Kick-off: side door latch for the small car, front right

The small car needs a purely mechanical latch for its front right door. It sits inside the door's edge panel and grips the striker on the pillar. It works from an outside handle, an inside handle, a knob and a key. We need 200,000 a year.

**Fits**
- Positions are from the latched striker's axis: x down the door, y the way the striker enters, depth behind the panel.
- Striker: 8 mm bar reaching 22 mm into the door, up to 1.5 mm high or low on entry. The seals need at least 2.5 mm of travel past full latch.
- Three M6 x 1 countersunk screws in 90 degree dimples, at (-33, -11), (25, -14) and (36.5, 5.5).
- A later power version bolts its motor to two M4 threads, at (87.4, -37.1), 29.9 deep, and (100.1, -41.2), 33.2 deep.
- Room without the outside handle's rod: 180 x 110 x 65 mm deep. Mass: 350 g at most.

**Strength**
- Full latch must not part under 11,000 N square to the panel, or 8,900 N in the opening direction. A half-latched position must hold 4,450 N.
- A 30 g shock down the door must not open it.
- The outside handle's rod pushes down the door; the inside one pulls away from the panel, square to it. Either may carry 150 N, locked or not.

**Use**
- The door seals push back with 300 N. Release must then take no more than 50 N at either handle's rod, and no more than 13 mm of the outside rod.
- When locked, neither handle may release the door. The lock must stay where it is put, with at most 18 mm of travel at the knob's rod.
- 100,000 closings in salt water and dust. No rattle with the door shut.

**Cost**
Aim for 6 euros, assembled. Processes and suppliers are open.

# The design

**What the loads ask for**

The crash loads come once and the latch may bend, but not part. The 300 N from the seals is there at every opening and sets the handle effort. The 150 N on the rods sizes the levers.

A wedge-shaped spring bolt would be simple, but it holds the door only in the opening direction. Against 11,000 N square to the panel it would need a second hook. A turning fork that closes round the bar holds both ways, so I choose a rotary catch with a pawl.

**Where the pawl bites**

The latched bar sits 13 mm from the catch's pivot. The pawl pushes on a step whose line of force passes 18.6 mm from that pivot, so it carries 13/18.6 = 0.70 of the striker's load: 6,215 N at 8,900 N, and 210 N from the seals. The step is square to the line to the pawl's pivot, so load does not lift the pawl.

The bite is 3.5 mm. After the edge radii about 2.3 mm bears flat on 5 mm steel: 6,215/(2.3 x 5) = 540 MPa. That calls for hardened steel, so catch and pawl are 42CrMo4 at 45 HRC. A second step, 24 degrees earlier, gives half latch.

**One plate or two**

In the opening direction the striker's and pawl's forces add up to 7,960 N on the catch shaft. Carried by the face plate alone, the shaft would be a cantilever: 7,960 x 4.4 mm = 35,000 N mm, or 740 MPa in a 7.85 mm shaft, and 2 mm sheet would have to hold that moment at the root. With a back plate 14 mm behind, the moment is 7,960 x 4.4 x 9.6/14 = 24,000 N mm, or 505 MPa. Two plates win. Shafts of case-hardened 16MnCr5 and two tie rivets join them.

The face plate is S355, ductile enough for its dishes and bends. The back plate is hardened C45. Both are 2 mm thick.

**Bringing the bar in and stopping it**

The slot in the face plate is 12 mm wide, so an 8 mm bar passes 2 mm high or low. Behind it a flared channel in the nylon body brings bar and fork into line. A rubber bumper brakes the bar and its vee grips it by 0.5 mm on each flank, against rattle. After a slam the bar meets the steel end of the slot, 3 mm past full latch, before the catch reaches its nylon stop. A TPU cladding keeps the bar off the steel fork.

**Handle effort and the link**

With greased steel (friction 0.15) the seals' load resists the pawl by 0.15 x 210 x (24 + 4) = 880 N mm. The pawl spring adds up to about 130. At the pawl pin's 12.5 mm that is 81 N. The opening lever has arms of 33 mm to the rod and 10.5 mm to the link, which leaves 26 N at the rod. Return spring and pivot friction bring it to an estimated 45 N. A longer rod arm would lower this but use up the 13 mm of travel: 33.4 mm through 20 degrees already takes 11.6 mm.

The lock could block the opening lever. Then every 150 N pull on a locked handle would load the lock's parts. Instead the lock lever's peg swings the link aside, its ledge misses the pawl pin by about 1.1 mm, and the handle moves idly until the lever meets a tie rivet's head. A toggle spring holds the lock lever at either stop.

**The inside handle's right angle**

The inside rod needs a lever on a face square to the plates. A separate bracket would add a piece and two rivets. The 6 euro aim decides for a flange bent from the back plate. The inside lever is a bell crank whose finger pushes the opening lever.

**Making 200,000 a year**

- Face plate: blanked, formed in a press, then trimmed and pierced, tapped and zinc plated. Collars drawn from the dishes give the M6 threads 4.2 mm of height where the sheet alone has 2.
- Back plate and opening lever: progressive dies, hardened, zinc plated. The link, the inside lever and the soft steel key lever are pierced and blanked from strip; the key lever is coated with zinc flake.
- Catch and pawl: blanked from the same 5 mm strip, reamed, hardened, locking faces ground, then coated with zinc flake and a lubricating top coat. The cladding is moulded over the coated catch.
- Body (PA6), lock lever (PA6-GF30) and rod clip (acetal): injection moulded, so their walls have draft.
- Shafts, pins and rivets: cold headed. Their tails stay soft for spin riveting. One shaft serves both pivots and one lever rivet serves both handle levers, again for cost.
- Springs: wound from wire. The pawl spring is stainless, against salt, and the others are of zinc-coated wire, because zinc flake would glue their close turns together.
- Seal: die-cut foam. Bumper: moulded EPDM.

The only bought parts are two M4 self-clinching nuts for the motor, because 2 mm of sheet holds fewer than three M4 threads.

**Putting it together**

1. Mould the cladding on the catch, rivet the pins into the pawl and the opening lever, press the nuts into the face plate.
2. Rivet the levers to the back plate, with the link under the opening lever.
3. Put bumper and toggle spring into the body and join it to the back plate.
4. Wind the catch and pawl springs and park each leg behind a post in the body. Lower the pawl, then the catch, with their shafts. Lead-ins on the pawl pin and on the catch spring's hook take the legs off the posts. Grease.
5. Lay on the face plate, push in the tie rivets, spin rivet all ends.
6. Fit return spring, clip, rod and seal. Test both latch positions, both releases and the lock.

**Check against the brief**

- Striker 1.5 mm high or low, reaching 22 mm in: met, the slot allows 2 mm and the channel is 25.5 mm deep. The fork takes no bar thicker than 8 mm.
- Travel past full latch: met, 3 mm.
- Door screws and motor threads: met, all five centres are drawn within 0.1 mm of the brief's positions.
- Room: met, about 163 x 93 x 60 mm with levers swung. Mass: met, about 310 g, or 325 g with the counterweight below.
- 11,000 N and 8,900 N: to be tested. At 8,900 N the catch shaft's upper end puts 5,460 N on 6.5 x 2 mm of face plate, 420 MPa, so S355 yields there. By the same sum, yield begins at about 7.5 kN. In the 11,000 N pull the front prong's root should also yield at its skin. The back plate has only 1.7 mm between the catch shaft's hole and the striker's notch, and 2.6 mm beside the tie rivet at the mouth. Both come from the compact tunnel. Whether they or the prong's root would tear must be worked out before release, and the notch or the holes moved, or the prong widened, if so; the pull test must watch them.
- Half latch, 4,450 N: to be tested. There the front prong leaves 4.4 mm of the slot open to the 8 mm bar.
- 30 g: missed. I estimate 390 N mm on the opening lever against 420 N mm of springs, a thin margin bought for light handles, and springs 10% weak would lose it. A 15 g counterweight on the opening lever, 20 mm from its pivot on the side away from the outside rod, must take 0.015 x 294 x 20 = 88 N mm off the 390; room for it has to be found between the return spring, the inside lever and the rod, in all their positions.
- 150 N on the rods: to be tested. By sum the link, the inside lever and the rod stay below yield. The inside lever's finger sees about 150 MPa, too near soft steel's yield, so this lever is C45 like the link. Pulled to its end, it puts 150 x 31.5/17.8 = 265 N on the opening lever's lug, 8.4 mm below the middle of the sheet, which bends and twists the lever's neck at once. The neck is 7.1 mm wide and sees about 500 MPa, the lug's root about 550 MPa, which hardened C45 bears. A neck of 3.6 mm would see about 1,100 MPa and might yield at its skin.
- Release force, 50 N: outside missed by estimate, and still to be tested. I estimate 45 N when greased and pushed straight down the door, but the rod slants about 30 degrees, which makes it 45/cos 30 = 52 N. Either the rod must run straighter, or its arm must grow to 37 mm, which gives 52 x 33.4/37 = 47 N and 12.9 mm of travel but asks for a heavier counterweight. On dry, bare steel the force would be higher still. So catch and pawl have zinc flake with a lubricating top coat, and the force needs a second test after the 100,000 closings, when that coat may be worn. Inside to be tested: the inside lever's rod arm is 32 mm long, which gives 45 x 33/23.5 x 20/32 = 39 N, where 21.5 mm would take 59 N. The test must show that friction at its finger and pivot stays within the remaining 11 N.
- Outside rod travel: met, 11.6 mm.
- Locking: met, the link misses the pin by about 1.1 mm, and no joint has more than 0.3 mm of sideways play. Key: met, its lever turns the lock lever the full 28 degrees either way and returns idle. Staying where it is put: to be tested, the toggle spring should hold it with about 6 N. Knob travel: met, 15.9 mm.
- 100,000 closings, salt, dust and rattle: to be tested. Salt would attack blackened steel first, so the key lever, the catch and the pawl have zinc flake, and all springs but the stainless one are wound from zinc-coated wire.
- 6 euros: not costed; pieces, tools and assembly must be priced before release. The bent flange, shared strip, shared shafts and rivets, and the absence of welding serve it.

The counterweight and the change to the outside rod or its arm are not yet in the model that follows, and hold up its release.

design.py (build123d, millimetres) builds the pieces and their assembly, and ends with product, the parts list, where each made piece names the folder of its shop programs. Its other words: bodies: what moves as one, the first standing still; joins: how the copies of a body hold; joints: a tree, each at 0 in the pose drawn; flexible: thin and springy; stops: copies that meet at the end of a range; loops: pins that close a linkage; followers: pushed along until they touch; springs: their two ends; order: each copy with the way it comes from, and how far; show: about six seconds of the product at work; stands: false if it is held, hung or bolted down; mounted: what a wall, door or bench holds; set: formed after fitting; along: threaded on before the wire is fixed; part_of: the larger machine; in_place: wound, tied or threaded where it sits; yearly: how many are made in a year; spec: the ratings, loads, sizes and flows of such a product; turn: leaves its place by turning. Part 1 of 2:

FILE: design.py
"""Manual rotary-catch latch for a car's right front door: catch open, unlocked.

Latch frame: origin on the catch shaft in the door face, x down the door, y the way the striker comes in, z out of the face.
An outline is a list of corners, (x, y) or (x, y, radius). Levers are drawn about their own pivots.
"""
from math import acos, atan2, cos, degrees, dist, hypot, radians, sin, tan

from build123d import *


def polar(r, angle, about=(0, 0)):
    return (about[0] + r * cos(radians(angle)), about[1] + r * sin(radians(angle)))


def bearing(point, about=(0, 0)):
    return degrees(atan2(point[1] - about[1], point[0] - about[0]))


def turned(point, angle, about=(0, 0)):
    """A lever's point, turned about its pivot, which lies at about."""
    return polar(dist((0, 0), point), bearing(point) + angle, about)


# Sheet and levels
T, THIN, BEND_R, DRAFT = 2, 1.5, 3, 0.6
FLOOR, UNDER, BACK = -10.8, -12.5, -15
REAR = BACK - T
LINK_Z, LEVER_Z = REAR - 0.15, REAR - 1.8

# Pivots and swings
CATCH_AT, PAWL_AT, TIES = (0, 0), (36, 1), [(-21, -1), (27.5, -16)]
INSIDE_AT = (3.5, -46)  # x and z, on the flange
LEVER_AT, LOCK_AT = (-8, 8), (48, 9)
HALF, FULL, OVER, CLEAR = 37, 61, 76, 6  # catch at half latch, full latch and its stop; pawl's lift off the rim
RELEASE, INSIDE, LOCK = 20, 23.7, 28

# Rivets' diameters, the play in a pivot, and that round a tail before it is set
BORE, PIVOT_D, LEVER_PIVOT, PIN_D, PIN_COLLAR, LINK_PIN_D, TIE_D, POST_HEAD = 8, 6.5, 5.25, 4, 6, 5, 4, 7
SHAFT_TAIL, TIE_TAIL, RIVET_TAIL, PIN_TAIL, PLAY, BORE_PLAY, TAIL_PLAY = 6.5, 3, 4, 3.5, 0.25, 0.15, 0.15

# Face plate. It mates with an 8 mm striker bar, and with three ISO metric M6 x 1 countersunk door screws, 12 long, in 90 degree dishes
STRIKER_X, STRIKER_D, SLOT_W, SLOT_END = 13, 8, 12, 7  # the slot's end stops a slam, 3 past full latch
SLOT_L, SLOT_R = STRIKER_X - SLOT_W / 2, STRIKER_X + SLOT_W / 2
MOUNTS, MOUNT_M, DISH_D, DISH_H = [(-20, -11), (38, -14), (49.5, 5.5)], 6, 12, 2
MOUNT_HOLE, TIE_HEAD, COLLAR_D, COLLAR_H = 6.6, 5, 7.5, 2.2  # a collar is drawn from the floor of each finished dish, and tapped last
EDGE_Y, FRONT_Y, FRONT_X = -21, -23.5, 34.5
RIM_START, RIM = (39.5, 19.5), [(15, 24.5, 40), (-28.5, 24.5, 7), (-38.5, 5, 4), (-26, -16, 8), (-13, FRONT_Y, 8)]
PLATE = [(62.5, 16.5, 1), (58, 16.5, 1), (57, 13, 1), RIM_START, *RIM[:4], (-17.2, EDGE_Y, 4), (5.5, EDGE_Y, 1), (SLOT_L, -7, 20), (SLOT_L, SLOT_END, 4),
         (SLOT_R, SLOT_END, 4), (SLOT_R, -4, 20), (21.5, EDGE_Y, 1), (FRONT_X - 1, EDGE_Y, 0.5), (FRONT_X, -23, 1), (61.5, -23, 2), (64.5, -21.3, 2), (74, -21, 5), (93.7, -27.4),
         (93.7, -48), (122, -48), (122, -36), (107, -31.6), (97, -24), (97, -10), (76, 8), (72, -2.4, 2), (63.3, 5.2, 5)]  # the trim from above
FACE_HOLES = [(at, d + TAIL_PLAY) for at, d in zip((CATCH_AT, PAWL_AT, *TIES), (SHAFT_TAIL, SHAFT_TAIL, TIE_TAIL, TIE_TAIL))]
SEAT_D, SEAT_H = 12, 1
BEAD_R, BEAD_W, BEAD_H, BLEND = 12.5, 4, 0.7, 1.2
RIBS, NICKS, NICK_D = [((-9, 18.5), (18, 18.5)), ((53.5, -18), (57.5, -18))], [(-29.5, 15), (-32.5, 9)], 3.5
ARM_X, ARM_SLOPE, ARM_R = 61, 25, 4
ARM = Pos(ARM_X, 0, -ARM_R - T) * Rot(0, ARM_SLOPE, 0) * Pos(0, 0, ARM_R + T)
# A tab: a point on its fold, the fold's direction, its bend angle, and its outline (along the fold, down the tab)
EAR, EAR_LOBE = ((0.3, -17), -18, 90, [(30, 0), (30, -20), (55, -20), (55, 0)]), [(55, -20), (72, -20), (72, 6), (55, 6)]
LIP = ((23.4, -11.8), 141, 70, [(-26, 0), (-26, -15), (22, -15), (22, 0)])
ARM_SHEET = [(0, 20), (0, -26), *[polar(c[0], EAR[1], EAR[0]) for c in EAR[3][::3]], *[polar(c[0], LIP[1], LIP[0]) for c in LIP[3][::3]]]
PLATE_SIDE = [(-41, 1), (-41, -8), (73, -8), (79.5, -21, 7.5), (87.8, -15.7, 1.5), (91, -17.2, 0.8), (90.5, -25, 1.2), (93.7, -25), (93.7, -35.5, 4),
              (118.1, -42.2, 7), (122.2, -27.8, 7), (112.3, -24, 3), (108.7, -27.4, 0.8), (106.8, -21), (106.8, 1)]  # the trim from the side, x and z
HOOK_TRIM = [(-11, -26.5), (-17.6, -22, 0.8), (-16.8, -18.6, 0.8), (-26, -21), (-26, -40), (-11, -40)]  # the scrap at the lip's hook, y and z
NUTS, NUT_M, NUT_D, NUT_SHANK, NUT_BODY = [(49.5, -6), (63, -3.6)], 4, 5.4, 0.9, (7.9, 2)

# Catch and pawl, from one strip. The steps are square to the pawl's length, so load does not lift it
CATCH_T, CATCH_Z, CATCH_R, PAWL_R, BITE = 5, -3.9, 21.5, 24, 3.5
HUB_R, NOTCH_R, HEEL_R, BELLY, RIM_END, HEEL = 12.8, 9.8, 16.5, (18.8, -50), 107, -100
THRUST_Z = CATCH_Z - CATCH_T - 0.2  # the body's pads under both
FORK, LINING, SKIN, KEY_D = STRIKER_D / 2 + 0.1, 1.5, 0.8, 3
FORK_LEAN, REAR_PRONG, FRONT_PRONG = 12, 3.6, 6  # the fork leans, so that its long front prong hooks the striker at half latch too
SPAN = dist(CATCH_AT, PAWL_AT)
TOOTH_ANGLE = bearing(CATCH_AT, PAWL_AT) % 360 - degrees(acos((SPAN**2 + PAWL_R**2 - CATCH_R**2) / (2 * SPAN * PAWL_R)))
DROP = degrees(BITE / PAWL_R)
STEP_ANGLE = TOOTH_ANGLE + DROP / 2  # the way that the pawl pushes on a step
STEP_TIP = polar(PAWL_R, TOOTH_ANGLE, PAWL_AT)
STEPS = [[turned(p, angle) for p in (polar(depth, STEP_ANGLE + 90, STEP_TIP), STEP_TIP)] for depth, angle in ((5, 0), (4, FULL - HALF))]  # root and tip: full latch, half latch


def in_fork(along, across):
    """A point of the shut catch, measured from the striker's centre along the fork and across it."""
    return turned((along, across), FORK_LEAN, (STRIKER_X, 0))


# The cladding lines the fork, wraps both prongs' tips and is keyed through a hole in each
CLADDING = [(*in_fork(REAR_PRONG + 1.9, FORK), 1.5), (*polar(17.5, 29), 1), (*polar(15.4, 34), 1), (*polar(16, 60), 6), (*polar(18.5, 86), 2), (1, 8, 1), (7.7, 3, 6), (7.7, -9, 2),
            (*polar(19.9, -50), 0.8), (*polar(21.1, -26), 15), (*in_fork(FRONT_PRONG + 1.1, -FORK), 1.5), (*in_fork(-FORK, -FORK), 4), (*in_fork(-FORK, FORK), 4)]
CATCH_HOLES = [((0, 0), BORE), ((6.5, 10), KEY_D), ((12, -10), KEY_D)]
PIN_AT, PIN_L = (-1, 12.5), 10
PIN_SEAT, PIN_CONE, PIN_POINT = 2.2, 3, (1.8, 2)  # the pin's point, and a cone under its collar, push the parked spring's leg aside as the pawl goes in
PAWL_FACE = [polar(along, TOOTH_ANGLE - DROP / 2 - 90, polar(PAWL_R - 0.02, TOOTH_ANGLE)) for along in (-0.1, 4.5)]  # lies flat on either step
PAWL = [(*PAWL_FACE[0], 0.5), (*polar(8, TOOTH_ANGLE), 2), (-8, -7.5, 7), (7.5, -7.5, 7), (7.5, 4, 8), (3.2, 16, 3.5), (-6, 17, 10), (*PAWL_FACE[1], 1)]
PAWL_HOLES = [((0, 0), BORE), (PIN_AT, PIN_TAIL + TAIL_PLAY)]
PIN_WAY = [turned(PIN_AT, angle, PAWL_AT) for angle in (DROP + 0.5, -CLEAR - 0.5)]

# Body, bumper and seal
WALL, CHANNEL_Z, TUNNEL_Z, APRON_Z = 2, -25.5, -28, -36.5
SHELF_X, SHELF_Z, SPUR_Z, ROOT_R = 52, -9.5, -15.5, 0.6
BODY = [(55.5, 16.2, 2), *RIM, (SHELF_X, FRONT_Y, 1), (SHELF_X, -18, 3), (46, -13, 3), (47.5, -3, 4), (55.5, 4, 3)]
HOLLOW = [(60, 13.3), (15, 22.5, 38), (-27.3, 22.5, 5), (-36.2, 5.1, 2), (-24.5, -14.5, 6), (-13, EDGE_Y, 6), (FRONT_X, EDGE_Y), (FRONT_X, -30), (60, -30)]
APRON = [(-13, 0), (33.5, 0, 3), (FRONT_X, FLOOR), (34, APRON_Z, 4), (4, APRON_Z, 6), (-13, BACK + 1)]  # x and z
SEAL_STOP = [(39.8, 18.5), (42, 18), (43, 24, 0.5), (40.8, 24, 0.5)]
SEAL_POST = [(40.2, 19.7), (42.1, 19.2), (42.8, 23.8, 0.5), (40.9, 23.8, 0.5)]
CHEEK = [(19.5, -13, 1), (21, -22), (27, -22), (27, -13, 1)]
THROAT = STRIKER_D / 2 + 0.3  # the channel leads a striker that is 2 mm high or low into the fork
SQUEEZE, VEE, BUMPER_BACK = 0.5, 30, 10.5  # the shut door squeezes the striker into the bumper's vee, which keeps it from rattling
VEE_Y = (STRIKER_D / 2 - SQUEEZE) / cos(radians(VEE))
LIP_Y = VEE_Y - THROAT * tan(radians(VEE))
DOVETAIL = [(STRIKER_X + THROAT, LIP_Y), (SLOT_R, BUMPER_BACK, 0.8), (SLOT_L, BUMPER_BACK, 0.8), (STRIKER_X - THROAT, LIP_Y)]
BUMPER = [(STRIKER_X, VEE_Y, 2), *[(*corner, 0.5)[:3] for corner in DOVETAIL]]
CHANNEL, CHANNEL_R = [(4.8, FRONT_Y - 4), (36, FRONT_Y - 4), (21.5, -21, 6), (STRIKER_X + THROAT, -1, 20), (STRIKER_X + THROAT, 6),
                      (STRIKER_X - THROAT, 6), (STRIKER_X - THROAT, -3, 20)], 2.5
TUNNEL = [(3.6, -22), (23.6, -22), (SLOT_R + WALL, -9, 20), (SLOT_R + WALL, 12.5, 3), (5.2, 12.5, 3), (5.2, -8, 20)]
TIE_BOSS = 8.5
PEEN_ROOM = 13  # a scallop in the tunnel's wall, for the 10 mm peen that orbits on the catch shaft's tail
# Stops: x runs out along the face that meets them. The striker comes to the slot's end before the catch reaches its last stop
OPEN_STOP = [(13.6, 0), (13.6, -3.5), (17.8, -3.5), (17.8, 0)]
OVER_STOP = [(16, 0), (26.5, 0), (26.5, WALL), (16, WALL)]
PAWL_STOP = [(10, 0), (14, 0), (14, 3), (10, 3)]
SEAL_T, SEAL_W, SEAL_TOP, SEAL_LOW, SEAL_END = 3, 4.2, 1.3, -28.5, 33  # the door's panel squeezes it to the face, by 31%
SEAL_OVER = [(-15, SEAL_TOP, 5), (3.5, SEAL_LOW, 7)]  # x and z: the dip's upper and lower edge
SEAL_UNDER = [(-17.5, SEAL_TOP - SEAL_W, 2), (1, SEAL_LOW - SEAL_W, 11)]

FLANGE_Y, FLANGE_X = -20, (-21.5, 2.5)
FOLD_Y, FOLD_Z = FLANGE_Y + BEND_R + T, REAR - BEND_R
BACK_PLATE = [(FLANGE_X[1], FOLD_Y), (FLANGE_X[1], -13, 1), (5, -9, 2), (5, 12.8, 3), (21.3, 12.8, 3), (21.3, -9, 10), (23.6, -20.7, 2), (33, -20.7, 3), (33, -8, 3),
              (55, -8, 4), (55, 15.5, 4), (26, 36, 12), (6, 36, 5), (2, 28, 5), (-14, 28, 10), (-28, 3, 5), (-27, -9, 4), (FLANGE_X[0], -13.5, 1), (FLANGE_X[0], FOLD_Y)]
RETURN_X, RETURN_Z, RETURN_R, ANCHOR_HOLE = -18.5, -27.2, 2.5, 2.5  # the return spring's loop goes through a notch and a hole
NOTCH_X, NOTCH_Z = RETURN_X - RETURN_R + ANCHOR_HOLE / 2, [RETURN_Z - FOLD_Z + side * (ANCHOR_HOLE / 2 + 0.1) for side in (1, -1)]
FLANGE = ((0, FOLD_Y), 0, 90, [(FLANGE_X[0], 0), (FLANGE_X[0], NOTCH_Z[0]), (NOTCH_X, NOTCH_Z[0], 0.8), (NOTCH_X, NOTCH_Z[1], 0.8), (FLANGE_X[0], NOTCH_Z[1]), (FLANGE_X[0], -10.3, 1),
                              (-10, -14.5, 14), (-0.5, -35.5, 6), (11, -35.5, 6), (15, -23, 10), (15, -10, 2), (FLANGE_X[1], -10, 1), (FLANGE_X[1], 0)])
FLANGE_HOLE_AT = (RETURN_X + RETURN_R, RETURN_Z)
BACK_HOLES = [(at, d + TAIL_PLAY) for at, d in zip((CATCH_AT, PAWL_AT, *TIES, LOCK_AT), (SHAFT_TAIL, SHAFT_TAIL, TIE_D, TIE_D, RIVET_TAIL))]
PAD_D, PAD_H, INSIDE_PAD_H = 8.2, 1.7, 1.4
FLANGE_BEAD_AT, FLANGE_BEAD = (-3.5, -32.5), (9, 2.6, 0.7)  # x and z; length, width, depth
FLANGE_SLOT, FLANGE_SLOT_W = [(-10.7, -23.2), (-10.7, -25.7)], 2.4

# Opening lever, link and inside lever
ROD_HOLE_AT, ROD_HOLE, LINK_PIN_AT, ANCHOR_AT = (-5, 33), 6.8, (-2, 10.5), (-4.5, RETURN_Z - LEVER_Z + T + BEND_R)
TAIL_X = FLANGE_X[0] - LEVER_AT[0]
POST_X = turned((TIES[0][0] - LEVER_AT[0], TIES[0][1] - LEVER_AT[1]), RELEASE)[0] + POST_HEAD / 2  # the edge that meets the tie rivet's head
LUG = ((1.5, 0), 90, 90, [(-24.1, 0), (-24.1, -8.5, 1), (-18, -8.5, 1), (-18, 0)])  # for the inside lever's finger
TAIL = ((0, -25), 0, 90, [(TAIL_X - 3.5, 0), (TAIL_X - 3.5, -4.5, 1), (TAIL_X, -4.5, 1), (TAIL_X, 0)])  # rests on the flange's edge
ANCHOR = ((-6.5, 0), -90, 90, [(-8, 0), (-8, -7, 1.5), (-1.5, -7, 1.5), (-1.5, 0)])  # for the return spring
# Its waist leaves room for the riveting tool on the catch shaft's tail
OPENING_LEVER = [(1.5, -24.1), (1.5, -6.5, 5), (6.5, -2, 5), (6.5, 6, 8), (2, 22, 10), (2, 40, 6.5), (-12, 40, 6.5), (-12, 28, 5), (-6.5, 22, 3), (-6.5, 8), (-6.5, -3, 3),
                 (POST_X, -8, 3), (POST_X, -17.5, 2), (TAIL_X - 3.5, -18.5, 3), (TAIL_X - 3.5, -25), (TAIL_X, -25), (TAIL_X, -22.5, 1), (-7, -22, 1), (-5, -24.1, 1)]
LEVER_HOLES = [((0, 0), LEVER_PIVOT), (ROD_HOLE_AT, ROD_HOLE), (LINK_PIN_AT, PIN_TAIL + TAIL_PLAY)]
LINK_AT, ROD_AT = turned(LINK_PIN_AT, 0, LEVER_AT), turned(ROD_HOLE_AT, 0, LEVER_AT)
LEDGE_X, LEDGE_Y = 40.6, -6.7
LINK = [(-4.5, -4.5, 4.4), (34.5, -4.5, 2), (36, LEDGE_Y, 1), (LEDGE_X, LEDGE_Y, 0.8), (LEDGE_X, -1.9, 0.8), (62, -1.9, 2), (64, -10.9, 3), (80.5, -10.9, 4),
        (80.5, -1.9, 4), (72, -1.9, 3), (66, 3.7, 6), (-4.5, 4.5, 4.4)]
INSIDE_LEVER = [(-35.7, 1.8, 3), (4, -9.5, 7), (9, 1, 7), (1, 13, 6), (1, 23, 2), (-4.9, 23, 2.6), (-4.9, 7.5, 3), (-16, 11.5, 10), (-34.2, 14.3, 4), (-38.2, 8.3, 4)]
INSIDE_HOLES = [((0, 0), LEVER_PIVOT), ((-31.2, 7.1), 6.5)]

# Lock lever and key lever
PEG_R, PEG_ANGLE, PEG_D, PEG_H, STOP_R, STOP_ANGLE, STOP_D = 18, 10, 4, 3, 11, -103, 5
STOP_TOP = BACK - 0.5  # the stop peg ends within the back plate, clear of the body's spring seat
PEG_AT, SLOT_PEG = polar(PEG_R, PEG_ANGLE, LOCK_AT), PEG_D + 0.3
LINK_SLOT = [(PEG_AT[0] - LINK_AT[0] + along, PEG_AT[1] - LINK_AT[1]) for along in (-8.6, 0.5)]
STOP_SLOT, STOP_SLOT_W = [polar(STOP_R + 0.15, STOP_ANGLE + angle, LOCK_AT) for angle in (1.4, LOCK - 1.4)], STOP_D + 0.6
LOCK_T, LOCK_RIB, LOCK_HUB, POST_AT, POST_D, POST_H = 3, 1.5, 14, (-2.5, -25.5), 9.5, 16.5
FOOT_AT, FOOT_D, FOOT_T, KNOB_HOLE = (-4, -31), 11, 4, ((-4.3, -32.5), 4)
KEY_Z = LEVER_Z - LOCK_T - 0.15
NOTCH_END = PEG_ANGLE + LOCK + 6.4  # the notch leaves the lock lever its whole swing
KEY_LEVER = [(-7.5, -7.5, 7), (21, -5, 3), (28.5, -2.5, 1), (30, 4, 1), (24, 5, 1), (22, 1.1, 1), (14.5, 1.1, 1.5),
             (*polar(14.5, NOTCH_END), 1.5), (*polar(22, NOTCH_END), 2), (9, 30, 5.5), (-3, 30, 5.5), (-7.5, 6, 10)]
KEY_HOLES = [((0, 0), PIVOT_D), ((3.5, 24), 6)]

# Rod and clip
ROD_D, ROD_R, ROD_Z, ROD_CHAMFER = 5, 6, -29, 0.5
ROD = [(*ROD_AT, -15.5), (*ROD_AT, ROD_Z), (-27.5, 13, ROD_Z), (-47.5, 0.5, -30.5), (-60, -9.5, -34),
       (-82.5, -42.5, -52.5), (-99, -77, -76.5), (-120.5, -92.5, -86.5), (-120.5, -96, -100.5)]
CLIP_L, CLIP_W, CLIP_ROOT, CLIP_BACK, CLIP_BORE, JAW_L, JAW_GAP, BARB, SLIT = 15, 8.2, -1.6, -3, ROD_D + 0.2, 4, 4.2, 0.3, 1.2

# Torsion springs: wire, coil radius, turns, legs and hooks
COIL_GAP, COIL_Z, HOOK_R, HOOK_HOLE = 0.05, BACK + 0.6, 1.5, 1.5
# Each shaft has one in a pocket round it. The catch's hooks into a notch in the hub, the pawl's bears on the pin's collar
CATCH_COIL, CATCH_LEG, CATCH_HOOK, PAWL_COIL, PAWL_WIRE, FOOT_LEG = 6.5, 9, 148, 5.5, 1.2, 8
CATCH_HOOK_R, CATCH_END = hypot(CATCH_COIL, CATCH_LEG), CATCH_HOOK - bearing((CATCH_COIL, CATCH_LEG))
PAWL_END = bearing(PIN_AT) + degrees(acos((PAWL_COIL + PAWL_WIRE / 2 + PIN_COLLAR / 2) / hypot(*PIN_AT)))
CATCH_TIP = (*polar(1.8, CATCH_HOOK + 75), 2.8)  # the hook's tip leans off the notch's wall, and leads the catch down onto it
CATCH_SPRING = dict(wire=1, coil=CATCH_COIL, turns=4 + (CATCH_END + 90) / 360, legs=(FOOT_LEG, CATCH_LEG), hooks=(0, 3.2), tip=CATCH_TIP)
PAWL_SPRING = dict(wire=PAWL_WIRE, coil=PAWL_COIL, turns=3 + (270 - PAWL_END) / 360, legs=(FOOT_LEG, 11), hooks=(0, 0), lefthand=True)
SPRING_SEATS = [(CATCH_AT, CATCH_SPRING, CATCH_END, 1), (PAWL_AT, PAWL_SPRING, PAWL_END + DROP, -1)]  # where the upper leg leaves the coil at the stop, and the hand
TOGGLE_AT, TOGGLE_Z, TOGGLE_R, TOGGLE_TO = (45.3, -20.5), -18.1, 4.2, [(35.5, -10.5), (37.5, -20.5)]  # its ends: in the lock lever, in the body
TOGGLE_ENDS = [bearing(end, TOGGLE_AT) + side * degrees(acos(TOGGLE_R / dist(TOGGLE_AT, end))) for end, side in zip(TOGGLE_TO, (-1, 1))]
TOGGLE_SPRING = dict(wire=1.2, coil=TOGGLE_R, turns=2 + (TOGGLE_ENDS[0] - TOGGLE_ENDS[1]) % 360 / 360, hooks=(-4.5, 4.5), lefthand=True,
                     legs=[(dist(TOGGLE_AT, end) ** 2 - TOGGLE_R**2) ** 0.5 for end in TOGGLE_TO])
EYE_NOTCH = 235  # the way that the lock lever's eye is open, for the toggle spring to be sprung in
# Return spring: outside diameter, wire, fitted length
RETURN_AT = (RETURN_X, FLANGE_Y - 1.5, RETURN_Z)

RETURN_SPRING = (2 * RETURN_R + 1, 1, LEVER_AT[1] - ANCHOR_AT[0] + 0.2 - RETURN_AT[1])

# Rivets: top level, (diameter, length) or a cone's (diameter, length, lower diameter) downward, and the heads that are set after fitting (diameter, height) or sunk flush
RIVETS = {
    "Shaft": dict(top=-SEAT_H, steps=[(SHAFT_TAIL, T), (10.5, 0.8), (BORE - BORE_PLAY, 11.2), (SHAFT_TAIL, T)], upper=(8.5, 1), lower=(8.5, 1.2)),
    "Tie rivet": dict(top=0, steps=[(TIE_TAIL, T), (TIE_D, 15), (POST_HEAD, 3.8)], sunk=TIE_HEAD),
    "Pawl pin": dict(top=0, steps=[(PIN_TAIL, CATCH_T), (PIN_COLLAR, PIN_SEAT), (PIN_COLLAR, PIN_CONE, PIN_D), (PIN_D, PIN_L - PIN_SEAT - PIN_CONE), (PIN_D, *PIN_POINT)], upper=(5.2, 0.9)),
    "Link pin": dict(top=1.6, steps=[(LINK_PIN_D - PLAY, 1.6), (PIN_TAIL, T)], lower=(5, 1)),
    "Lever rivet": dict(top=T, steps=[(RIVET_TAIL, T), (LEVER_PIVOT - PLAY, T + 0.35), (10, 1.5)], upper=(6.2, 1.2)),
    "Lock rivet": dict(top=T, steps=[(RIVET_TAIL, T), (PIVOT_D - PLAY, 6.6), (10, 1.5)], upper=(6.2, 1.2)),
}


def outline(corners):
    area = sum(a[0] * b[1] - b[0] * a[1] for a, b in zip(corners, corners[1:] + corners[:1]))
    face = Face(Wire.make_polygon([c[:2] for c in (corners if area > 0 else corners[::-1])]))
    for x, y, r in (c for c in corners if len(c) == 3):
        face = face.fillet_2d(r, [face.vertices().sort_by_distance((x, y, 0))[0]])
    return face


def box(x0, y0, x1, y1):
    return [(x0, y0), (x1, y0), (x1, y1), (x0, y1)]


def disc(at, d):
    return Pos(*at) * Face(Wire.make_circle(d / 2))


def slot(a, b, width):
    middle = (Vector(a) + Vector(b)) / 2
    face = Face(Wire([Edge.make_line(a, middle), Edge.make_line(middle, b)]).offset_2d(width / 2))
    return face if face.normal_at().Z > 0 else -face


def prism(shape, start, end, draft=0):
    """An outline or a face, extruded from level start to level end; it narrows by the draft."""
    face, height = shape if isinstance(shape, Face) else outline(shape), (0, 0, abs(end - start))
    face = face if face.normal_at().Z > 0 else -face
    solid = Solid.extrude_taper(face, height, draft) if draft else Solid.extrude(face, height)
    return Pos(0, 0, start) * (solid if end > start else solid.mirror(Plane.XY))


def tab_face(tab):
    """Where the outer face of a tab lies; it is bent down from a sheet whose top is z = 0, to the right of its fold."""
    at, direction, angle, _ = tab
    return Pos(*at, -T - BEND_R) * Rot(0, 0, direction) * Rot(angle, 0, 0) * Pos(0, 0, BEND_R + T)


def bent_tab(tab):
    angle, corners = tab[2:]
    section = Rot(90, 0, 0) * outline(box(corners[0][0], -T, corners[-1][0], 0))
    return [tab_face(tab) * solid for solid in (Solid.revolve(section, angle, Axis((0, 0, -T - BEND_R), (-1, 0, 0))), prism(corners, 0, -T))]


def dents(depth=0, play=0):
    """What the punch presses into the face plate; with depth T, the bulges on its underside."""
    wider = 2 * depth * tan(radians(22.5)) + 4 * play
    horseshoe = Wire([Edge.make_three_point_arc(polar(BEAD_R, -82), (-BEAD_R, 0), (0, BEAD_R)), Edge.make_line((0, BEAD_R), (15, BEAD_R)), Edge.make_tangent_arc((15, BEAD_R), (1, 0), (23, 9.5))])
    beads = [Face(horseshoe.offset_2d((BEAD_W + wider) / 2)), *[slot(*rib, BEAD_W + wider) for rib in RIBS], *[disc(at, NICK_D + wider) for at in NICKS]]
    seats = [disc(at, SEAT_D + wider) for at in (CATCH_AT, PAWL_AT)]
    dishes = [disc(at, DISH_D + wider) for at in MOUNTS]
    return [prism(face, -depth, -depth - h - play, 45) for faces, h in ((beads, BEAD_H), (seats, SEAT_H), (dishes, DISH_H)) for face in faces]


def collars():
    return [prism(disc(at, COLLAR_D), -T - DISH_H, -T - DISH_H - COLLAR_H) for at in MOUNTS]


def dent_rims(solid):
    face = solid.faces().filter_by(Plane.XY).filter_by_position(Axis.Z, -0.01, 0.01).sort_by(SortBy.AREA)[-1]
    return [edge for wire in face.inner_wires() for edge in wire.edges()]


def make_face_plate():
    with BuildPart() as plate:
        with BuildSketch():
            add(outline(box(-40, -26, ARM_X, 26)))
        extrude(amount=-T)
        revolve(plate.faces().sort_by(Axis.X)[-1], Axis((ARM_X, 0, -ARM_R - T), (0, 1, 0)), ARM_SLOPE)
        with Locations(ARM):
            add([prism(ARM_SHEET, 0, -T), *bent_tab(LIP), *bent_tab(EAR), tab_face(EAR) * prism(EAR_LOBE, 0, -T)])
        add(prism(PLATE, 1, -50), mode=Mode.INTERSECT)
        add(Plane.XZ * prism(PLATE_SIDE, -50, 50), mode=Mode.INTERSECT)
        add(Plane.YZ * prism(HOOK_TRIM, ARM_X, 110), mode=Mode.SUBTRACT)
        with Locations(ARM * tab_face(EAR)), Locations(*NUTS):
            Hole(NUT_D / 2, T)
        add(dents(T) + collars())
        add(dents(), mode=Mode.SUBTRACT)
        fillet(dent_rims(plate.part), BLEND)
        for at, d in FACE_HOLES + [(at, MOUNT_M) for at in MOUNTS]:
            with Locations(at):
                Hole(d / 2)
        with Locations(*TIES):
            CounterSinkHole((TIE_TAIL + TAIL_PLAY) / 2, TIE_HEAD / 2, counter_sink_angle=90)
    return plate.part


def pocket(corners, start, end):
    """A moulded pocket, with its floor's corners rounded."""
    room = prism(corners, start, end, DRAFT)
    return room.fillet(ROOT_R, room.edges().filter_by_position(Axis.Z, end - 0.01, end + 0.01))


def channel():
    """The striker's way into the body, with the bumper's dovetail at its end."""
    way_in = prism(CHANNEL, 0, CHANNEL_Z, DRAFT)
    return way_in.fillet(CHANNEL_R, way_in.edges().group_by(Axis.Z)[0].filter_by(lambda e: FRONT_Y - 2 < e.center().Y < VEE_Y)) + prism(DOVETAIL, 0, CHANNEL_Z, DRAFT)


def spring_seat(at, spring, end, hand):
    """What the body gains round a shaft's spring, and what it loses: the coil's pocket and the lower leg's slot.
    A post parks the wound upper leg just past its stop, until catch or pawl comes down and takes it off by a lead-in; its top is their thrust pad"""
    r, place = spring["coil"] + spring["wire"] / 2, Pos(*at)
    bosses = [prism(disc((0, 0), 2 * (r + WALL)), UNDER, BACK), prism(box(0, -r - WALL, -hand * (FOOT_LEG + WALL), -2), UNDER, BACK),
              Rot(0, 0, end) * prism(box(r + 0.3, hand * 1.5, r + 0.3 + WALL, hand * 4.8), FLOOR, THRUST_Z)]
    rooms = [prism(disc((0, 0), 2 * r + 0.6), FLOOR, BACK, DRAFT), prism(box(0, -r, -hand * (FOOT_LEG + 0.5), -r + spring["wire"] + 0.4), BACK, FLOOR)]
    return [place * boss for boss in bosses], [place * room for room in rooms]


def make_body():
    lean = tan(radians(DRAFT))
    with BuildPart() as front:  # a lip flush with the face plate, and an apron under the mouth
        with BuildSketch(Plane.YZ):
            thinner = (FLOOR - APRON_Z) * lean
            add(outline([(FRONT_Y, FLOOR), (FRONT_Y - FLOOR * lean, 0, 1.5), (EDGE_Y - 0.3, 0), (EDGE_Y, FLOOR), (EDGE_Y - thinner, APRON_Z), (FRONT_Y + thinner, APRON_Z)]))
        extrude(amount=FRONT_X, both=True)
        with BuildSketch(Plane.XZ):
            add(outline(APRON))
        extrude(amount=-FRONT_Y, mode=Mode.INTERSECT)
    with BuildPart() as body:
        for level in (-T, BACK):
            add(prism(BODY, FLOOR, level, DRAFT))
        add([pocket(HOLLOW, -T, FLOOR), pocket(HOLLOW, BACK, UNDER)], mode=Mode.SUBTRACT)
        add([front.part, prism(TUNNEL, FLOOR, TUNNEL_Z, DRAFT), prism(CHEEK, FLOOR, -T, DRAFT), prism(SEAL_STOP, FLOOR, -T, DRAFT), prism(SEAL_POST, -T, 0)])
        add([prism(box(SHELF_X - WALL, FRONT_Y + 0.3, SHELF_X - 0.3, -19), UNDER, SPUR_Z), prism(box(FRONT_X - 1, FRONT_Y + 0.3, SHELF_X - 0.3, -19), FLOOR, SHELF_Z)])
        # Bosses
        add([prism(disc(at, TIE_BOSS), FLOOR, level, DRAFT) for at in TIES for level in (-T, BACK)])
        add(prism(disc(TOGGLE_TO[1], 4.5), UNDER, UNDER - 1))
        add([Pos(*PAWL_AT) * Rot(0, 0, angle) * prism(box(6.5, -1.5, 6.5 + WALL, 1.5), FLOOR, THRUST_Z) for angle in (20, 230)])  # thrust pads
        for seat in SPRING_SEATS:
            bosses, rooms = spring_seat(*seat)
            add(bosses)
            add(rooms, mode=Mode.SUBTRACT)
        for at, stop, angle in ((CATCH_AT, OPEN_STOP, HEEL - FULL), (CATCH_AT, OVER_STOP, RIM_END + OVER - FULL), (PAWL_AT, PAWL_STOP, TOOTH_ANGLE + DROP)):
            add(Pos(*at) * Rot(0, 0, angle) * prism(stop, FLOOR, CATCH_Z - 1, DRAFT))
        add([channel(), *dents(T, 0.15), prism(disc(CATCH_AT, PEEN_ROOM), REAR, TUNNEL_Z, -DRAFT)], mode=Mode.SUBTRACT)
        # The pawl pin's slot, and the holes
        add([prism(slot(*PIN_WAY, PIN_COLLAR + 0.8), FLOOR, UNDER), *[prism(disc(at, TIE_D + 0.4), -T, FLOOR, DRAFT) for at in TIES]], mode=Mode.SUBTRACT)
        for places, d in ((TIES, TIE_D + 0.2), (MOUNTS, MOUNT_HOLE), (TOGGLE_TO[1:], HOOK_HOLE)):
            with Locations(*places):
                Hole(d / 2)
    return body.part


def seal_line():
    """The middle of the seal's thickness, from its end under the mouth round the rim."""
    rim = outline([RIM_START, *RIM, (SEAL_END, FRONT_Y)]).outer_wire().offset_2d(SEAL_T / 2, kind=Kind.INTERSECTION)
    line = Wire(sorted(rim.edges(), key=lambda e: e.center().X)[:-1])
    start, end = (line.param_at_point(line.closest_points(Vertex(*p, 0))[0]) for p in ((SEAL_END, FRONT_Y), RIM_START))
    return line.trim(min(start, end), max(start, end))


def seal_strip():
    """The seal as it is cut, flat: x runs along it, and equals the latch's x on the front wall."""
    start = SEAL_END - seal_line().length
    return [(start, SEAL_TOP - SEAL_W), *SEAL_UNDER, (SEAL_END, SEAL_LOW - SEAL_W), (SEAL_END, SEAL_LOW), *SEAL_OVER[::-1], (start, SEAL_TOP)]


def make_seal():
    line, strip, count = seal_line(), outline(seal_strip()), 120
    with BuildPart() as seal:
        for step in range(count + 1):
            x = SEAL_END - line.length * min(max(1 - step / count, 0.0001), 0.9999)
            levels = [v.Y for v in strip.intersect(Edge.make_line((x, -50), (x, 50))).vertices()]
            with BuildSketch(Plane(line @ (step / count), (0, 0, 1), line % (step / count))):
                add(outline(box(min(levels), -SEAL_T / 2, max(levels), SEAL_T / 2)))
        loft()
    return seal.part


def make_bumper():
    with BuildPart() as bumper:
        with BuildSketch(Plane.XY.offset(CHANNEL_Z)):
            add(outline(BUMPER))
        extrude(amount=FLOOR - 0.5 - CHANNEL_Z)
    return bumper.part


def make_back_plate():
    flange, (length, width, depth), (x, z) = Pos(0, FLANGE_Y) * Rot(90, 0, 0), FLANGE_BEAD, FLANGE_BEAD_AT
    pads = [(Pos(0, 0, BACK), disc(LEVER_AT, PAD_D + 2 * PAD_H), PAD_H), (flange, disc(INSIDE_AT, PAD_D + 2 * INSIDE_PAD_H), INSIDE_PAD_H),
            (flange, slot((x - (length - width) / 2, z), (x + (length - width) / 2, z), width + 2 * depth), depth)]
    with BuildPart() as plate:
        with BuildSketch(Plane.XY.offset(BACK)):
            add(outline(BACK_PLATE))
            add([slot(*PIN_WAY, PIN_D + 1), slot(*STOP_SLOT, STOP_SLOT_W)], mode=Mode.SUBTRACT)
        extrude(amount=-T)
        with Locations((0, 0, BACK)):
            add(bent_tab(FLANGE))
        add([place * prism(face, -T, -T - h, 45) for place, face, h in pads])
        add([place * prism(face, 0, -h, 45) for place, face, h in pads], mode=Mode.SUBTRACT)
        for at, d in BACK_HOLES + [(LEVER_AT, RIVET_TAIL + TAIL_PLAY)]:
            with Locations((*at, BACK)):
                Hole(d / 2, T + PAD_H)
        with BuildSketch(Plane(flange)):
            add([disc(INSIDE_AT, RIVET_TAIL + TAIL_PLAY), disc(FLANGE_HOLE_AT, ANCHOR_HOLE), slot(*FLANGE_SLOT, FLANGE_SLOT_W)])
        extrude(amount=-T - INSIDE_PAD_H, mode=Mode.SUBTRACT)
    return plate.part


def catch_outline():
    """The catch as it lies when fully latched: fork, two steps, the rim that the pawl rides on, the spring's notch, and the heel that backs the front prong"""
    (root, tip), (half_root, half_tip) = STEPS
    fork, hook = FORK + LINING, CATCH_HOOK + FULL - degrees(CATCH_SPRING["wire"] / 2 / CATCH_HOOK_R)
    rear, front, valley = in_fork(REAR_PRONG, fork), in_fork(FRONT_PRONG, -fork), turned(half_root, -5)
    rim_end, heel = polar(CATCH_R, RIM_END), polar(HEEL_R, HEEL)
    necks, notch = [polar(HUB_R, angle) for angle in (RIM_END, HEEL)], [polar(r, hook) for r in (HUB_R, NOTCH_R)]
    with BuildSketch() as sketch:
        with BuildLine():
            Polyline(in_fork(0.5, fork), rear, root, tip, valley, half_root, half_tip)
            RadiusArc(half_tip, rim_end, -CATCH_R)
            Line(rim_end, necks[0])
            RadiusArc(necks[0], notch[0], -HUB_R)
            Line(*notch)
            RadiusArc(notch[1], necks[1], -HUB_R)
            Line(necks[1], heel)
            ThreePointArc(heel, polar(*BELLY), front)
            Line(front, in_fork(0.5, -fork))
            ThreePointArc(in_fork(0.5, -fork), in_fork(0.5 - fork, 0), in_fork(0.5, fork))
        make_face()
        for corners, r in (((root, tip, half_root, half_tip, *notch), 0.5), ((rear, front, heel, rim_end, necks[1]), 0.8), ((valley, necks[0]), 2)):
            fillet([sketch.vertices().sort_by_distance((*c, 0))[0] for c in corners], r)
    return sketch.face()


def flat_piece(face, thickness, holes):
    """A blank under z = 0 with its round holes."""
    with BuildPart() as piece:
        extrude(face, thickness, dir=(0, 0, -1))
        for at, d in holes:
            with Locations(at):
                Hole(d / 2)
    return piece.part


def make_catch():
    return flat_piece(catch_outline(), CATCH_T, CATCH_HOLES)


def make_cladding():
    with BuildPart() as cladding:
        with BuildSketch(Plane.XY.offset(SKIN)):
            add(outline(CLADDING))
        extrude(amount=FLOOR + 0.2 - CATCH_Z - SKIN)  # it runs on the body's floor
        add(make_catch(), mode=Mode.SUBTRACT)
    return cladding.part


def make_pawl():
    return flat_piece(outline(PAWL), CATCH_T, PAWL_HOLES)

def make_opening_lever():
    with BuildPart() as lever:
        add(flat_piece(outline(OPENING_LEVER), T, LEVER_HOLES))
        for tab in (LUG, TAIL, ANCHOR):
            add(bent_tab(tab))
        with Locations(tab_face(ANCHOR) * Pos(*ANCHOR_AT)):
            Hole(ANCHOR_HOLE / 2, T)
    return lever.part


def make_link():
    with BuildPart() as link:
        with BuildSketch():
            add(outline(LINK))
            add(slot(*LINK_SLOT, SLOT_PEG), mode=Mode.SUBTRACT)
        extrude(amount=-THIN)
        Hole(LINK_PIN_D / 2)
    return link.part


def make_inside_lever():
    return flat_piece(outline(INSIDE_LEVER), T, INSIDE_HOLES)


def make_key_lever():
    return flat_piece(outline(KEY_LEVER), THIN, KEY_HOLES)


def make_lock_lever():
    arm, peg, eye = bearing(POST_AT), polar(PEG_R, PEG_ANGLE), (TOGGLE_TO[0][0] - LOCK_AT[0], TOGGLE_TO[0][1] - LOCK_AT[1])
    with BuildPart() as lever:
        with BuildSketch():  # arms to the link, the knob's post and the toggle spring
            Circle(LOCK_HUB / 2)
            add([slot((0, 0), peg, LOCK_HUB / 2), slot((0, 0), POST_AT, POST_D), slot((-2, -15), eye, 5.5)])
        extrude(amount=-LOCK_T)
        add(prism(disc((0, 0), 10), 0, REAR - LEVER_Z - 0.1))
        add([prism(disc(peg, PEG_D), PEG_H, -LOCK_T - T), prism(disc(polar(STOP_R, STOP_ANGLE), STOP_D), 0, STOP_TOP - LEVER_Z)])
        add([prism(slot((0, 0), polar(9.5, arm), 9), 0, LOCK_RIB), prism(slot(polar(16, arm), POST_AT, 8.5), -LOCK_T, -LOCK_T - LOCK_RIB)])  # ribs for the knob's twist
        add(prism(disc(POST_AT, POST_D), -LOCK_T, -POST_H - FOOT_T, DRAFT))
        add(prism(disc(FOOT_AT, FOOT_D), -POST_H, -POST_H - FOOT_T, DRAFT))
        add(prism(disc(POST_AT, 5), 0, -POST_H - 1.5, DRAFT), mode=Mode.SUBTRACT)  # cores the post
        add(prism(slot(eye, polar(5, EYE_NOTCH, eye), HOOK_HOLE), 0, -LOCK_T), mode=Mode.SUBTRACT)
        for at, d in (((0, 0), PIVOT_D), KNOB_HOLE):
            with Locations(at):
                Hole(d / 2)
    return lever.part


def stepped(level, steps):
    with BuildPart() as piece:
        for d, length, *lower in steps:
            with BuildSketch(Plane.XY.offset(level)):
                Circle(d / 2)
            extrude(amount=-length, taper=degrees(atan2(d - lower[0], 2 * length)) if lower else 0)
            level -= length
    return piece.part


def make_rivet(name):
    top, steps, upper, lower, sunk = (RIVETS[name].get(key) for key in ("top", "steps", "upper", "lower", "sunk"))
    with BuildPart() as rivet:
        add(stepped(top, steps))
        for head, start, side in ((upper, top, 1), (lower, top - sum(step[1] for step in steps), -1)):
            if head:
                with BuildSketch(Plane.XY.offset(start)):
                    Circle(head[0] / 2)
                extrude(amount=side * head[1])
                fillet(rivet.edges().sort_by(Axis.Z)[-1 if side > 0 else 0], 0.7 * head[1])
        if sunk:
            add(prism(disc((0, 0), sunk), top, top - (sunk - steps[0][0]) / 2, 45))
    return rivet.part


def make_nut():
    with BuildPart() as nut:
        add(stepped(NUT_BODY[1], [NUT_BODY, (NUT_D, NUT_SHANK)]))
        Hole(NUT_M / 2)
    return nut.part


def bent_wire(path, d):
    with BuildPart() as wire:
        with BuildSketch(Plane(path @ 0, z_dir=path % 0)):
            Circle(d / 2)
        sweep(path=path)
    return wire.part


def rod_path():
    return Wire(FilletPolyline(*[Vector(p) - Vector(ROD_AT) for p in ROD], radius=ROD_R).edges())


def make_rod():
    rod = bent_wire(rod_path(), ROD_D)
    return rod.chamfer(ROD_CHAMFER, None, rod.faces().filter_by(GeomType.PLANE).edges())


def jaw_opening(length):
    """The rod's seat between the clip's jaws, and its lead-in."""
    seat, jaw = ROD_Z - LEVER_Z + T, JAW_GAP / 2
    with BuildPart() as opening:
        with BuildSketch(Plane.YZ.offset(CLIP_L - JAW_L)):
            add([disc((0, seat), ROD_D), outline(box(-ROD_D / 2, seat + 3.7, ROD_D / 2, CLIP_BACK - 0.1))])
            add(outline([(-jaw, seat), (jaw, seat), (jaw, seat - 1.7), (jaw + 0.8, seat - 3), (-jaw - 0.8, seat - 3), (-jaw, seat - 1.7)]))
        extrude(amount=length)
    return opening.part


def clip_slits(top):
    return [Rot(0, 0, angle) * prism(box(-ROD_HOLE / 2 - 0.5, -SLIT / 2, ROD_HOLE / 2 + 0.5, SLIT / 2), top, CLIP_ROOT) for angle in (0, 90)]


def make_clip():
    """Four barbed fingers that snap into the lever and press on its hole, and jaws that snap over the rod, which runs along x; z = 0 is the lever's rear face"""
    tips, bush = ROD_Z - LEVER_Z + T - 3, ROD_HOLE / 2 + 0.1
    with BuildPart() as clip:
        with BuildSketch(Plane.XZ):
            add(outline([(0, CLIP_ROOT - 0.5), (0, T + 1.8), (bush - 0.4, T + 1.8), (ROD_HOLE / 2 + BARB, T + 0.5), (ROD_HOLE / 2 + BARB, T + 0.1), (bush, T + 0.1), (ROD_HOLE / 2, 0), (ROD_HOLE / 2, CLIP_ROOT - 0.5)]))
        revolve(axis=Axis.Z)
        with BuildSketch(Plane.XZ):
            add(outline([(-6, -0.1), (-4.6, -0.1), (-4.6, CLIP_ROOT), (4.6, CLIP_ROOT), (4.6, -0.1), (6, -0.1), (6, CLIP_ROOT), (CLIP_L, CLIP_ROOT),
                         (CLIP_L, tips), (CLIP_L - JAW_L, tips), (CLIP_L - JAW_L, CLIP_BACK), (-6, CLIP_BACK)]))
        extrude(amount=CLIP_W / 2, both=True, taper=DRAFT)
        add([jaw_opening(JAW_L), *clip_slits(T + 2)], mode=Mode.SUBTRACT)
        Hole(CLIP_BORE / 2)
    return clip.part


def torsion_path(wire, coil, turns, legs, hooks, lefthand=False, tip=None):
    """A coil about z that starts at (0, -coil), between two tangent legs whose ends are hooked along z; the upper hook may run on by a leaning tip."""
    helix = Helix(wire + COIL_GAP, (wire + COIL_GAP) * turns, coil, lefthand=lefthand).edge().rotate(Axis.Z, -90)
    edges = [helix]
    for end, side, leg, hook in zip((0, 1), (-1, 1), legs, hooks):
        knee = helix @ end + Vector((helix % end).X, (helix % end).Y).normalized() * side * leg
        top = knee + Vector(0, 0, hook)
        lead_in = [top + Vector(tip)] if tip and end else []
        edges += FilletPolyline(helix @ end, knee, top, *lead_in, radius=HOOK_R).edges() if hook else [Edge.make_line(helix @ end, knee)]
    return Wire(edges)


def make_torsion_spring(sizes):
    return bent_wire(torsion_path(**sizes), sizes["wire"])


def make_return_spring():
    outer, wire, length = RETURN_SPRING
    with BuildPart() as spring:
        with BuildSketch(Plane.XY.offset(0.7 * outer)):
            Circle(outer / 2)
            Circle(outer / 2 - wire, mode=Mode.SUBTRACT)
        extrude(amount=length - 1.4 * outer)
        with Locations(*[Pos(0, 0, z) * Rot(90, 0, 0) for z in (outer / 2, length - outer / 2)]):
            Torus(RETURN_R, wire / 2 - 0.01)
    return spring.part


POSE = Pos(0, 0, 43.3) * Rot(0, 4.1, 0) * Rot(-24.9, 0, 0)


def point(x, y, z):
    return list((POSE * Pos(x, y, z)).position)


def way(x, y, z):
    return list((POSE * Pos(x, y, z)).position - POSE.position)


if __name__ == "__main__":
    on_flange = POSE * Pos(INSIDE_AT[0], FLANGE_Y + T + INSIDE_PAD_H, INSIDE_AT[1]) * Rot(90, 0, 0)
    catch = POSE * Pos(*CATCH_AT, CATCH_Z) * Rot(0, 0, -FULL)
    nut = make_nut()
    shaft, tie, rivet = make_rivet("Shaft"), make_rivet("Tie rivet"), make_rivet("Lever rivet")
    assembly = Compound(children=[
        POSE * make_face_plate(),  # Face plate-1
        *[POSE * ARM * tab_face(EAR) * Pos(*at) * nut for at in NUTS],  # Collar nut
        POSE * make_body(),  # Body-1
        POSE * make_seal(),  # Seal-1
        POSE * make_bumper(),  # Bumper-1
        POSE * make_back_plate(),  # Back plate-1
        *[POSE * Pos(*at) * shaft for at in (CATCH_AT, PAWL_AT)],  # Shaft
        *[POSE * Pos(*at) * tie for at in TIES],  # Tie rivet
        catch * make_catch(),  # Catch-1
        catch * make_cladding(),  # Cladding-1
        POSE * Pos(*CATCH_AT, COIL_Z) * make_torsion_spring(CATCH_SPRING),  # Catch spring-1
        POSE * Pos(*PAWL_AT, CATCH_Z) * make_pawl(),  # Pawl-1
        POSE * Pos(*PAWL_AT, CATCH_Z) * Pos(*PIN_AT) * make_rivet("Pawl pin"),  # Pawl pin-1
        POSE * Pos(*PAWL_AT, COIL_Z) * make_torsion_spring(PAWL_SPRING),  # Pawl spring-1
        POSE * Pos(*LEVER_AT, LEVER_Z) * make_opening_lever(),  # Opening lever-1
        POSE * Pos(*LEVER_AT, REAR - PAD_H) * rivet,  # Lever rivet-1
        POSE * Pos(*RETURN_AT) * Rot(-90, 0, 0) * make_return_spring(),  # Return spring-1
        POSE * Pos(*LINK_AT, LINK_Z) * make_link(),  # Link-1
        POSE * Pos(*LINK_AT, LEVER_Z) * make_rivet("Link pin"),  # Link pin-1
        on_flange * Pos(0, 0, -0.1) * make_inside_lever(),  # Inside lever-1
        on_flange * rivet,  # Lever rivet-2
        POSE * Pos(*LOCK_AT, LEVER_Z) * make_lock_lever(),  # Lock lever-1
        POSE * Pos(*LOCK_AT, KEY_Z) * make_key_lever(),  # Key lever-1
        POSE * Pos(*LOCK_AT, REAR) * make_rivet("Lock rivet"),  # Lock rivet-1
        POSE * Pos(*TOGGLE_AT, TOGGLE_Z) * Rot(0, 0, TOGGLE_ENDS[0] + 90) * make_torsion_spring(TOGGLE_SPRING),  # Toggle spring-1
        POSE * Pos(*ROD_AT) * make_rod(),  # Rod-1
        POSE * Pos(*ROD_AT, LEVER_Z - T) * Rot(0, 0, bearing(ROD[2], ROD_AT)) * make_clip(),  # Rod clip-1
    ])

YELLOW, BRIGHT, WHITE = "#a39a5e zinc steel", "zinc steel", "#e8e8dc plastic"
SHEET, STRONG, CASED, HEADED = "steel DC01", "steel C45", "case-hardening steel 16MnCr5", "cold-heading steel C10C"
MADE = {
    "Face plate": ("structural steel S355", YELLOW),
    "Back plate": (STRONG, YELLOW), "Body": ("PA6", WHITE), "Bumper": ("rubber EPDM", "black rubber"),
    "Seal": ("foam", "black rubber"),  # closed-cell EPDM with an adhesive back
    "Catch": ("alloy steel 42CrMo4", BRIGHT), "Pawl": ("alloy steel 42CrMo4", BRIGHT),  # zinc flake with a lubricating top coat
    "Cladding": ("TPU", "black plastic"),  # a hard elastomer, 63 Shore D
    "Opening lever": (STRONG, YELLOW), "Link": (STRONG, YELLOW), "Inside lever": (STRONG, YELLOW), "Key lever": (SHEET, BRIGHT), "Lock lever": ("PA6-GF30", WHITE),
    "Shaft": (CASED, BRIGHT), "Tie rivet": (HEADED, BRIGHT), "Pawl pin": (CASED, BRIGHT),
    "Link pin": (HEADED, YELLOW), "Lever rivet": (HEADED, YELLOW), "Lock rivet": (HEADED, YELLOW), "Rod clip": ("acetal (POM)", WHITE),
    "Rod": ("structural steel S355", BRIGHT),
    **{name: ("spring steel", BRIGHT) for name in ("Catch spring", "Return spring", "Toggle spring")}, "Pawl spring": ("stainless spring steel 301", "stainless steel"),
}
UP, DOWN = way(0, 0, 1), way(0, 0, -1)
BURST, PULL, SEAL_LOAD = 8900, 11000, 300  # newtons on the shut latch: in a crash, the way the door opens and square to its face; from the door's seals
STEP_LOAD = STRIKER_X / (SPAN * sin(radians(bearing(CATCH_AT, PAWL_AT) % 360 - STEP_ANGLE)))  # newtons on the pawl for one on the striker
GREASED = 0.15  # friction: steps, pivots, springs and the floor are greased at assembly
FORK_AT = point(*turned(in_fork(0, -FORK - LINING - 0.5), -FULL), CATCH_Z - CATCH_T / 2)  # where the striker bears on the front prong
ROD_LEAN = 30  # the rod's swing to the door's handle
SHOW = [(0, 0, 0, 0, 0.3), (FULL + 6, 0, 0, 0, 1), (FULL, 0, 0, 0, 0.2), (FULL, LOCK, 0, 0, 0.5), (FULL, LOCK, -LOCK, 0, 0.3), (FULL, LOCK, -LOCK, RELEASE, 0.6), (FULL, LOCK, -LOCK, 0, 0.5),
        (FULL, 0, -LOCK, 0, 0.5), (FULL, 0, 0, 0, 0.3), (FULL, 0, 0, RELEASE, 0.8), (0, 0, 0, RELEASE, 0.6), (0, 0, 0, 0, 0.5)]


def hinge(name, on, at, axis, swing, **more):
    return {"name": name, "type": "hinge", "on": on, "moves": name, "at": point(*at), "axis": axis, "range": swing, **more}


def leg_tip(spring, at, end):
    return point(*(Vector(*at, COIL_Z) + torsion_path(**spring) @ end))


def put(copies, side, travel=40):
    return {"put": copies.split(", "), "from": side, "travel": travel}


product = {
    "name": "Car door latch", "yearly": 200000,
    "stands": False, "mounted": ["Face plate-1"], "part_of": "car door",
    "pieces": {**{name: {"folder": name.lower().replace(" ", "_"), "material": material, "finish": finish, "set": name in RIVETS, "flexible": name == "Rod clip"}
                  for name, (material, finish) in MADE.items()},
               "Collar nut": {"bought": f"CLINCH M{NUT_M}", "finish": YELLOW}},
    "bodies": {"frame": ["Face plate-1"], "catch": ["Catch-1", "Cladding-1"], "pawl": ["Pawl-1", "Pawl pin-1"], "release": ["Opening lever-1", "Link pin-1"], "link": ["Link-1"],
               "inside": ["Inside lever-1"], "lock": ["Lock lever-1"], "key": ["Key lever-1"], "rod": ["Rod-1", "Rod clip-1"]},
    "joins": [*[[rivet, plate, "stake"] for rivet in ("Shaft-1", "Shaft-2") for plate in ("Face plate-1", "Back plate-1")],
              *[[f"Tie rivet-{n}", "Face plate-1", "stake"] for n in (1, 2)],
              *[[f"Collar nut-{n}", "Face plate-1", "press"] for n in (1, 2)],
              *[[rivet, "Back plate-1", "stake"] for rivet in ("Lever rivet-1", "Lever rivet-2", "Lock rivet-1")],
              ["Link pin-1", "Opening lever-1", "stake"], ["Pawl pin-1", "Pawl-1", "stake"], ["Cladding-1", "Catch-1", "overmould"],
              ["Seal-1", "Body-1", "glue"], ["Seal-1", "Face plate-1", "glue"], ["Bumper-1", "Body-1", "press"], ["Rod clip-1", "Rod-1", "snap"]],
    "joints": [hinge("catch", "frame", (*CATCH_AT, CATCH_Z), UP, [0, OVER]),
               hinge("pawl", "frame", (*PAWL_AT, CATCH_Z), DOWN, [-DROP, CLEAR]),
               # Release and lock each move while a spring keeps the other at its stop; locked, the release still swings, but idle
               hinge("release", "frame", (*LEVER_AT, LEVER_Z), DOWN, [0, RELEASE], after={"lock": 0}),
               hinge("inside", "frame", (INSIDE_AT[0], FOLD_Y, INSIDE_AT[1]), way(0, -1, 0), [0, INSIDE]),
               hinge("lock", "frame", (*LOCK_AT, LEVER_Z), UP, [0, LOCK], after={"release": 0}),
               hinge("key", "lock", (*LOCK_AT, KEY_Z), UP, [-LOCK, 0], holds_by="hand"),  # idle travel; in the door the key cylinder's rod holds it
               {"name": "link", "type": "hinge", "on": "release", "moves": "link", "at": point(*LINK_AT, LINK_Z), "axis": UP},
               hinge("rod", "release", (*ROD_AT, LEVER_Z), UP, [-253, 0], holds_by=["Rod clip-1", "Opening lever-1"])],
    "loops": [{"type": "slot", "between": ["link", "lock"], "at": point(*PEG_AT, LINK_Z), "axis": UP, "along": way(1, 0, 0)}],
    "followers": [{"joint": "pawl", "between": ["Pawl-1", "Catch-1", "Link-1"], "toward": -1},  # it rides on the catch, and the link lifts it by its pin
                  # The inside handle pulls this lever, which drives the opening lever; only the return spring brings it back
                  {"joint": "inside", "between": ["Inside lever-1", "Opening lever-1"], "toward": 1}],
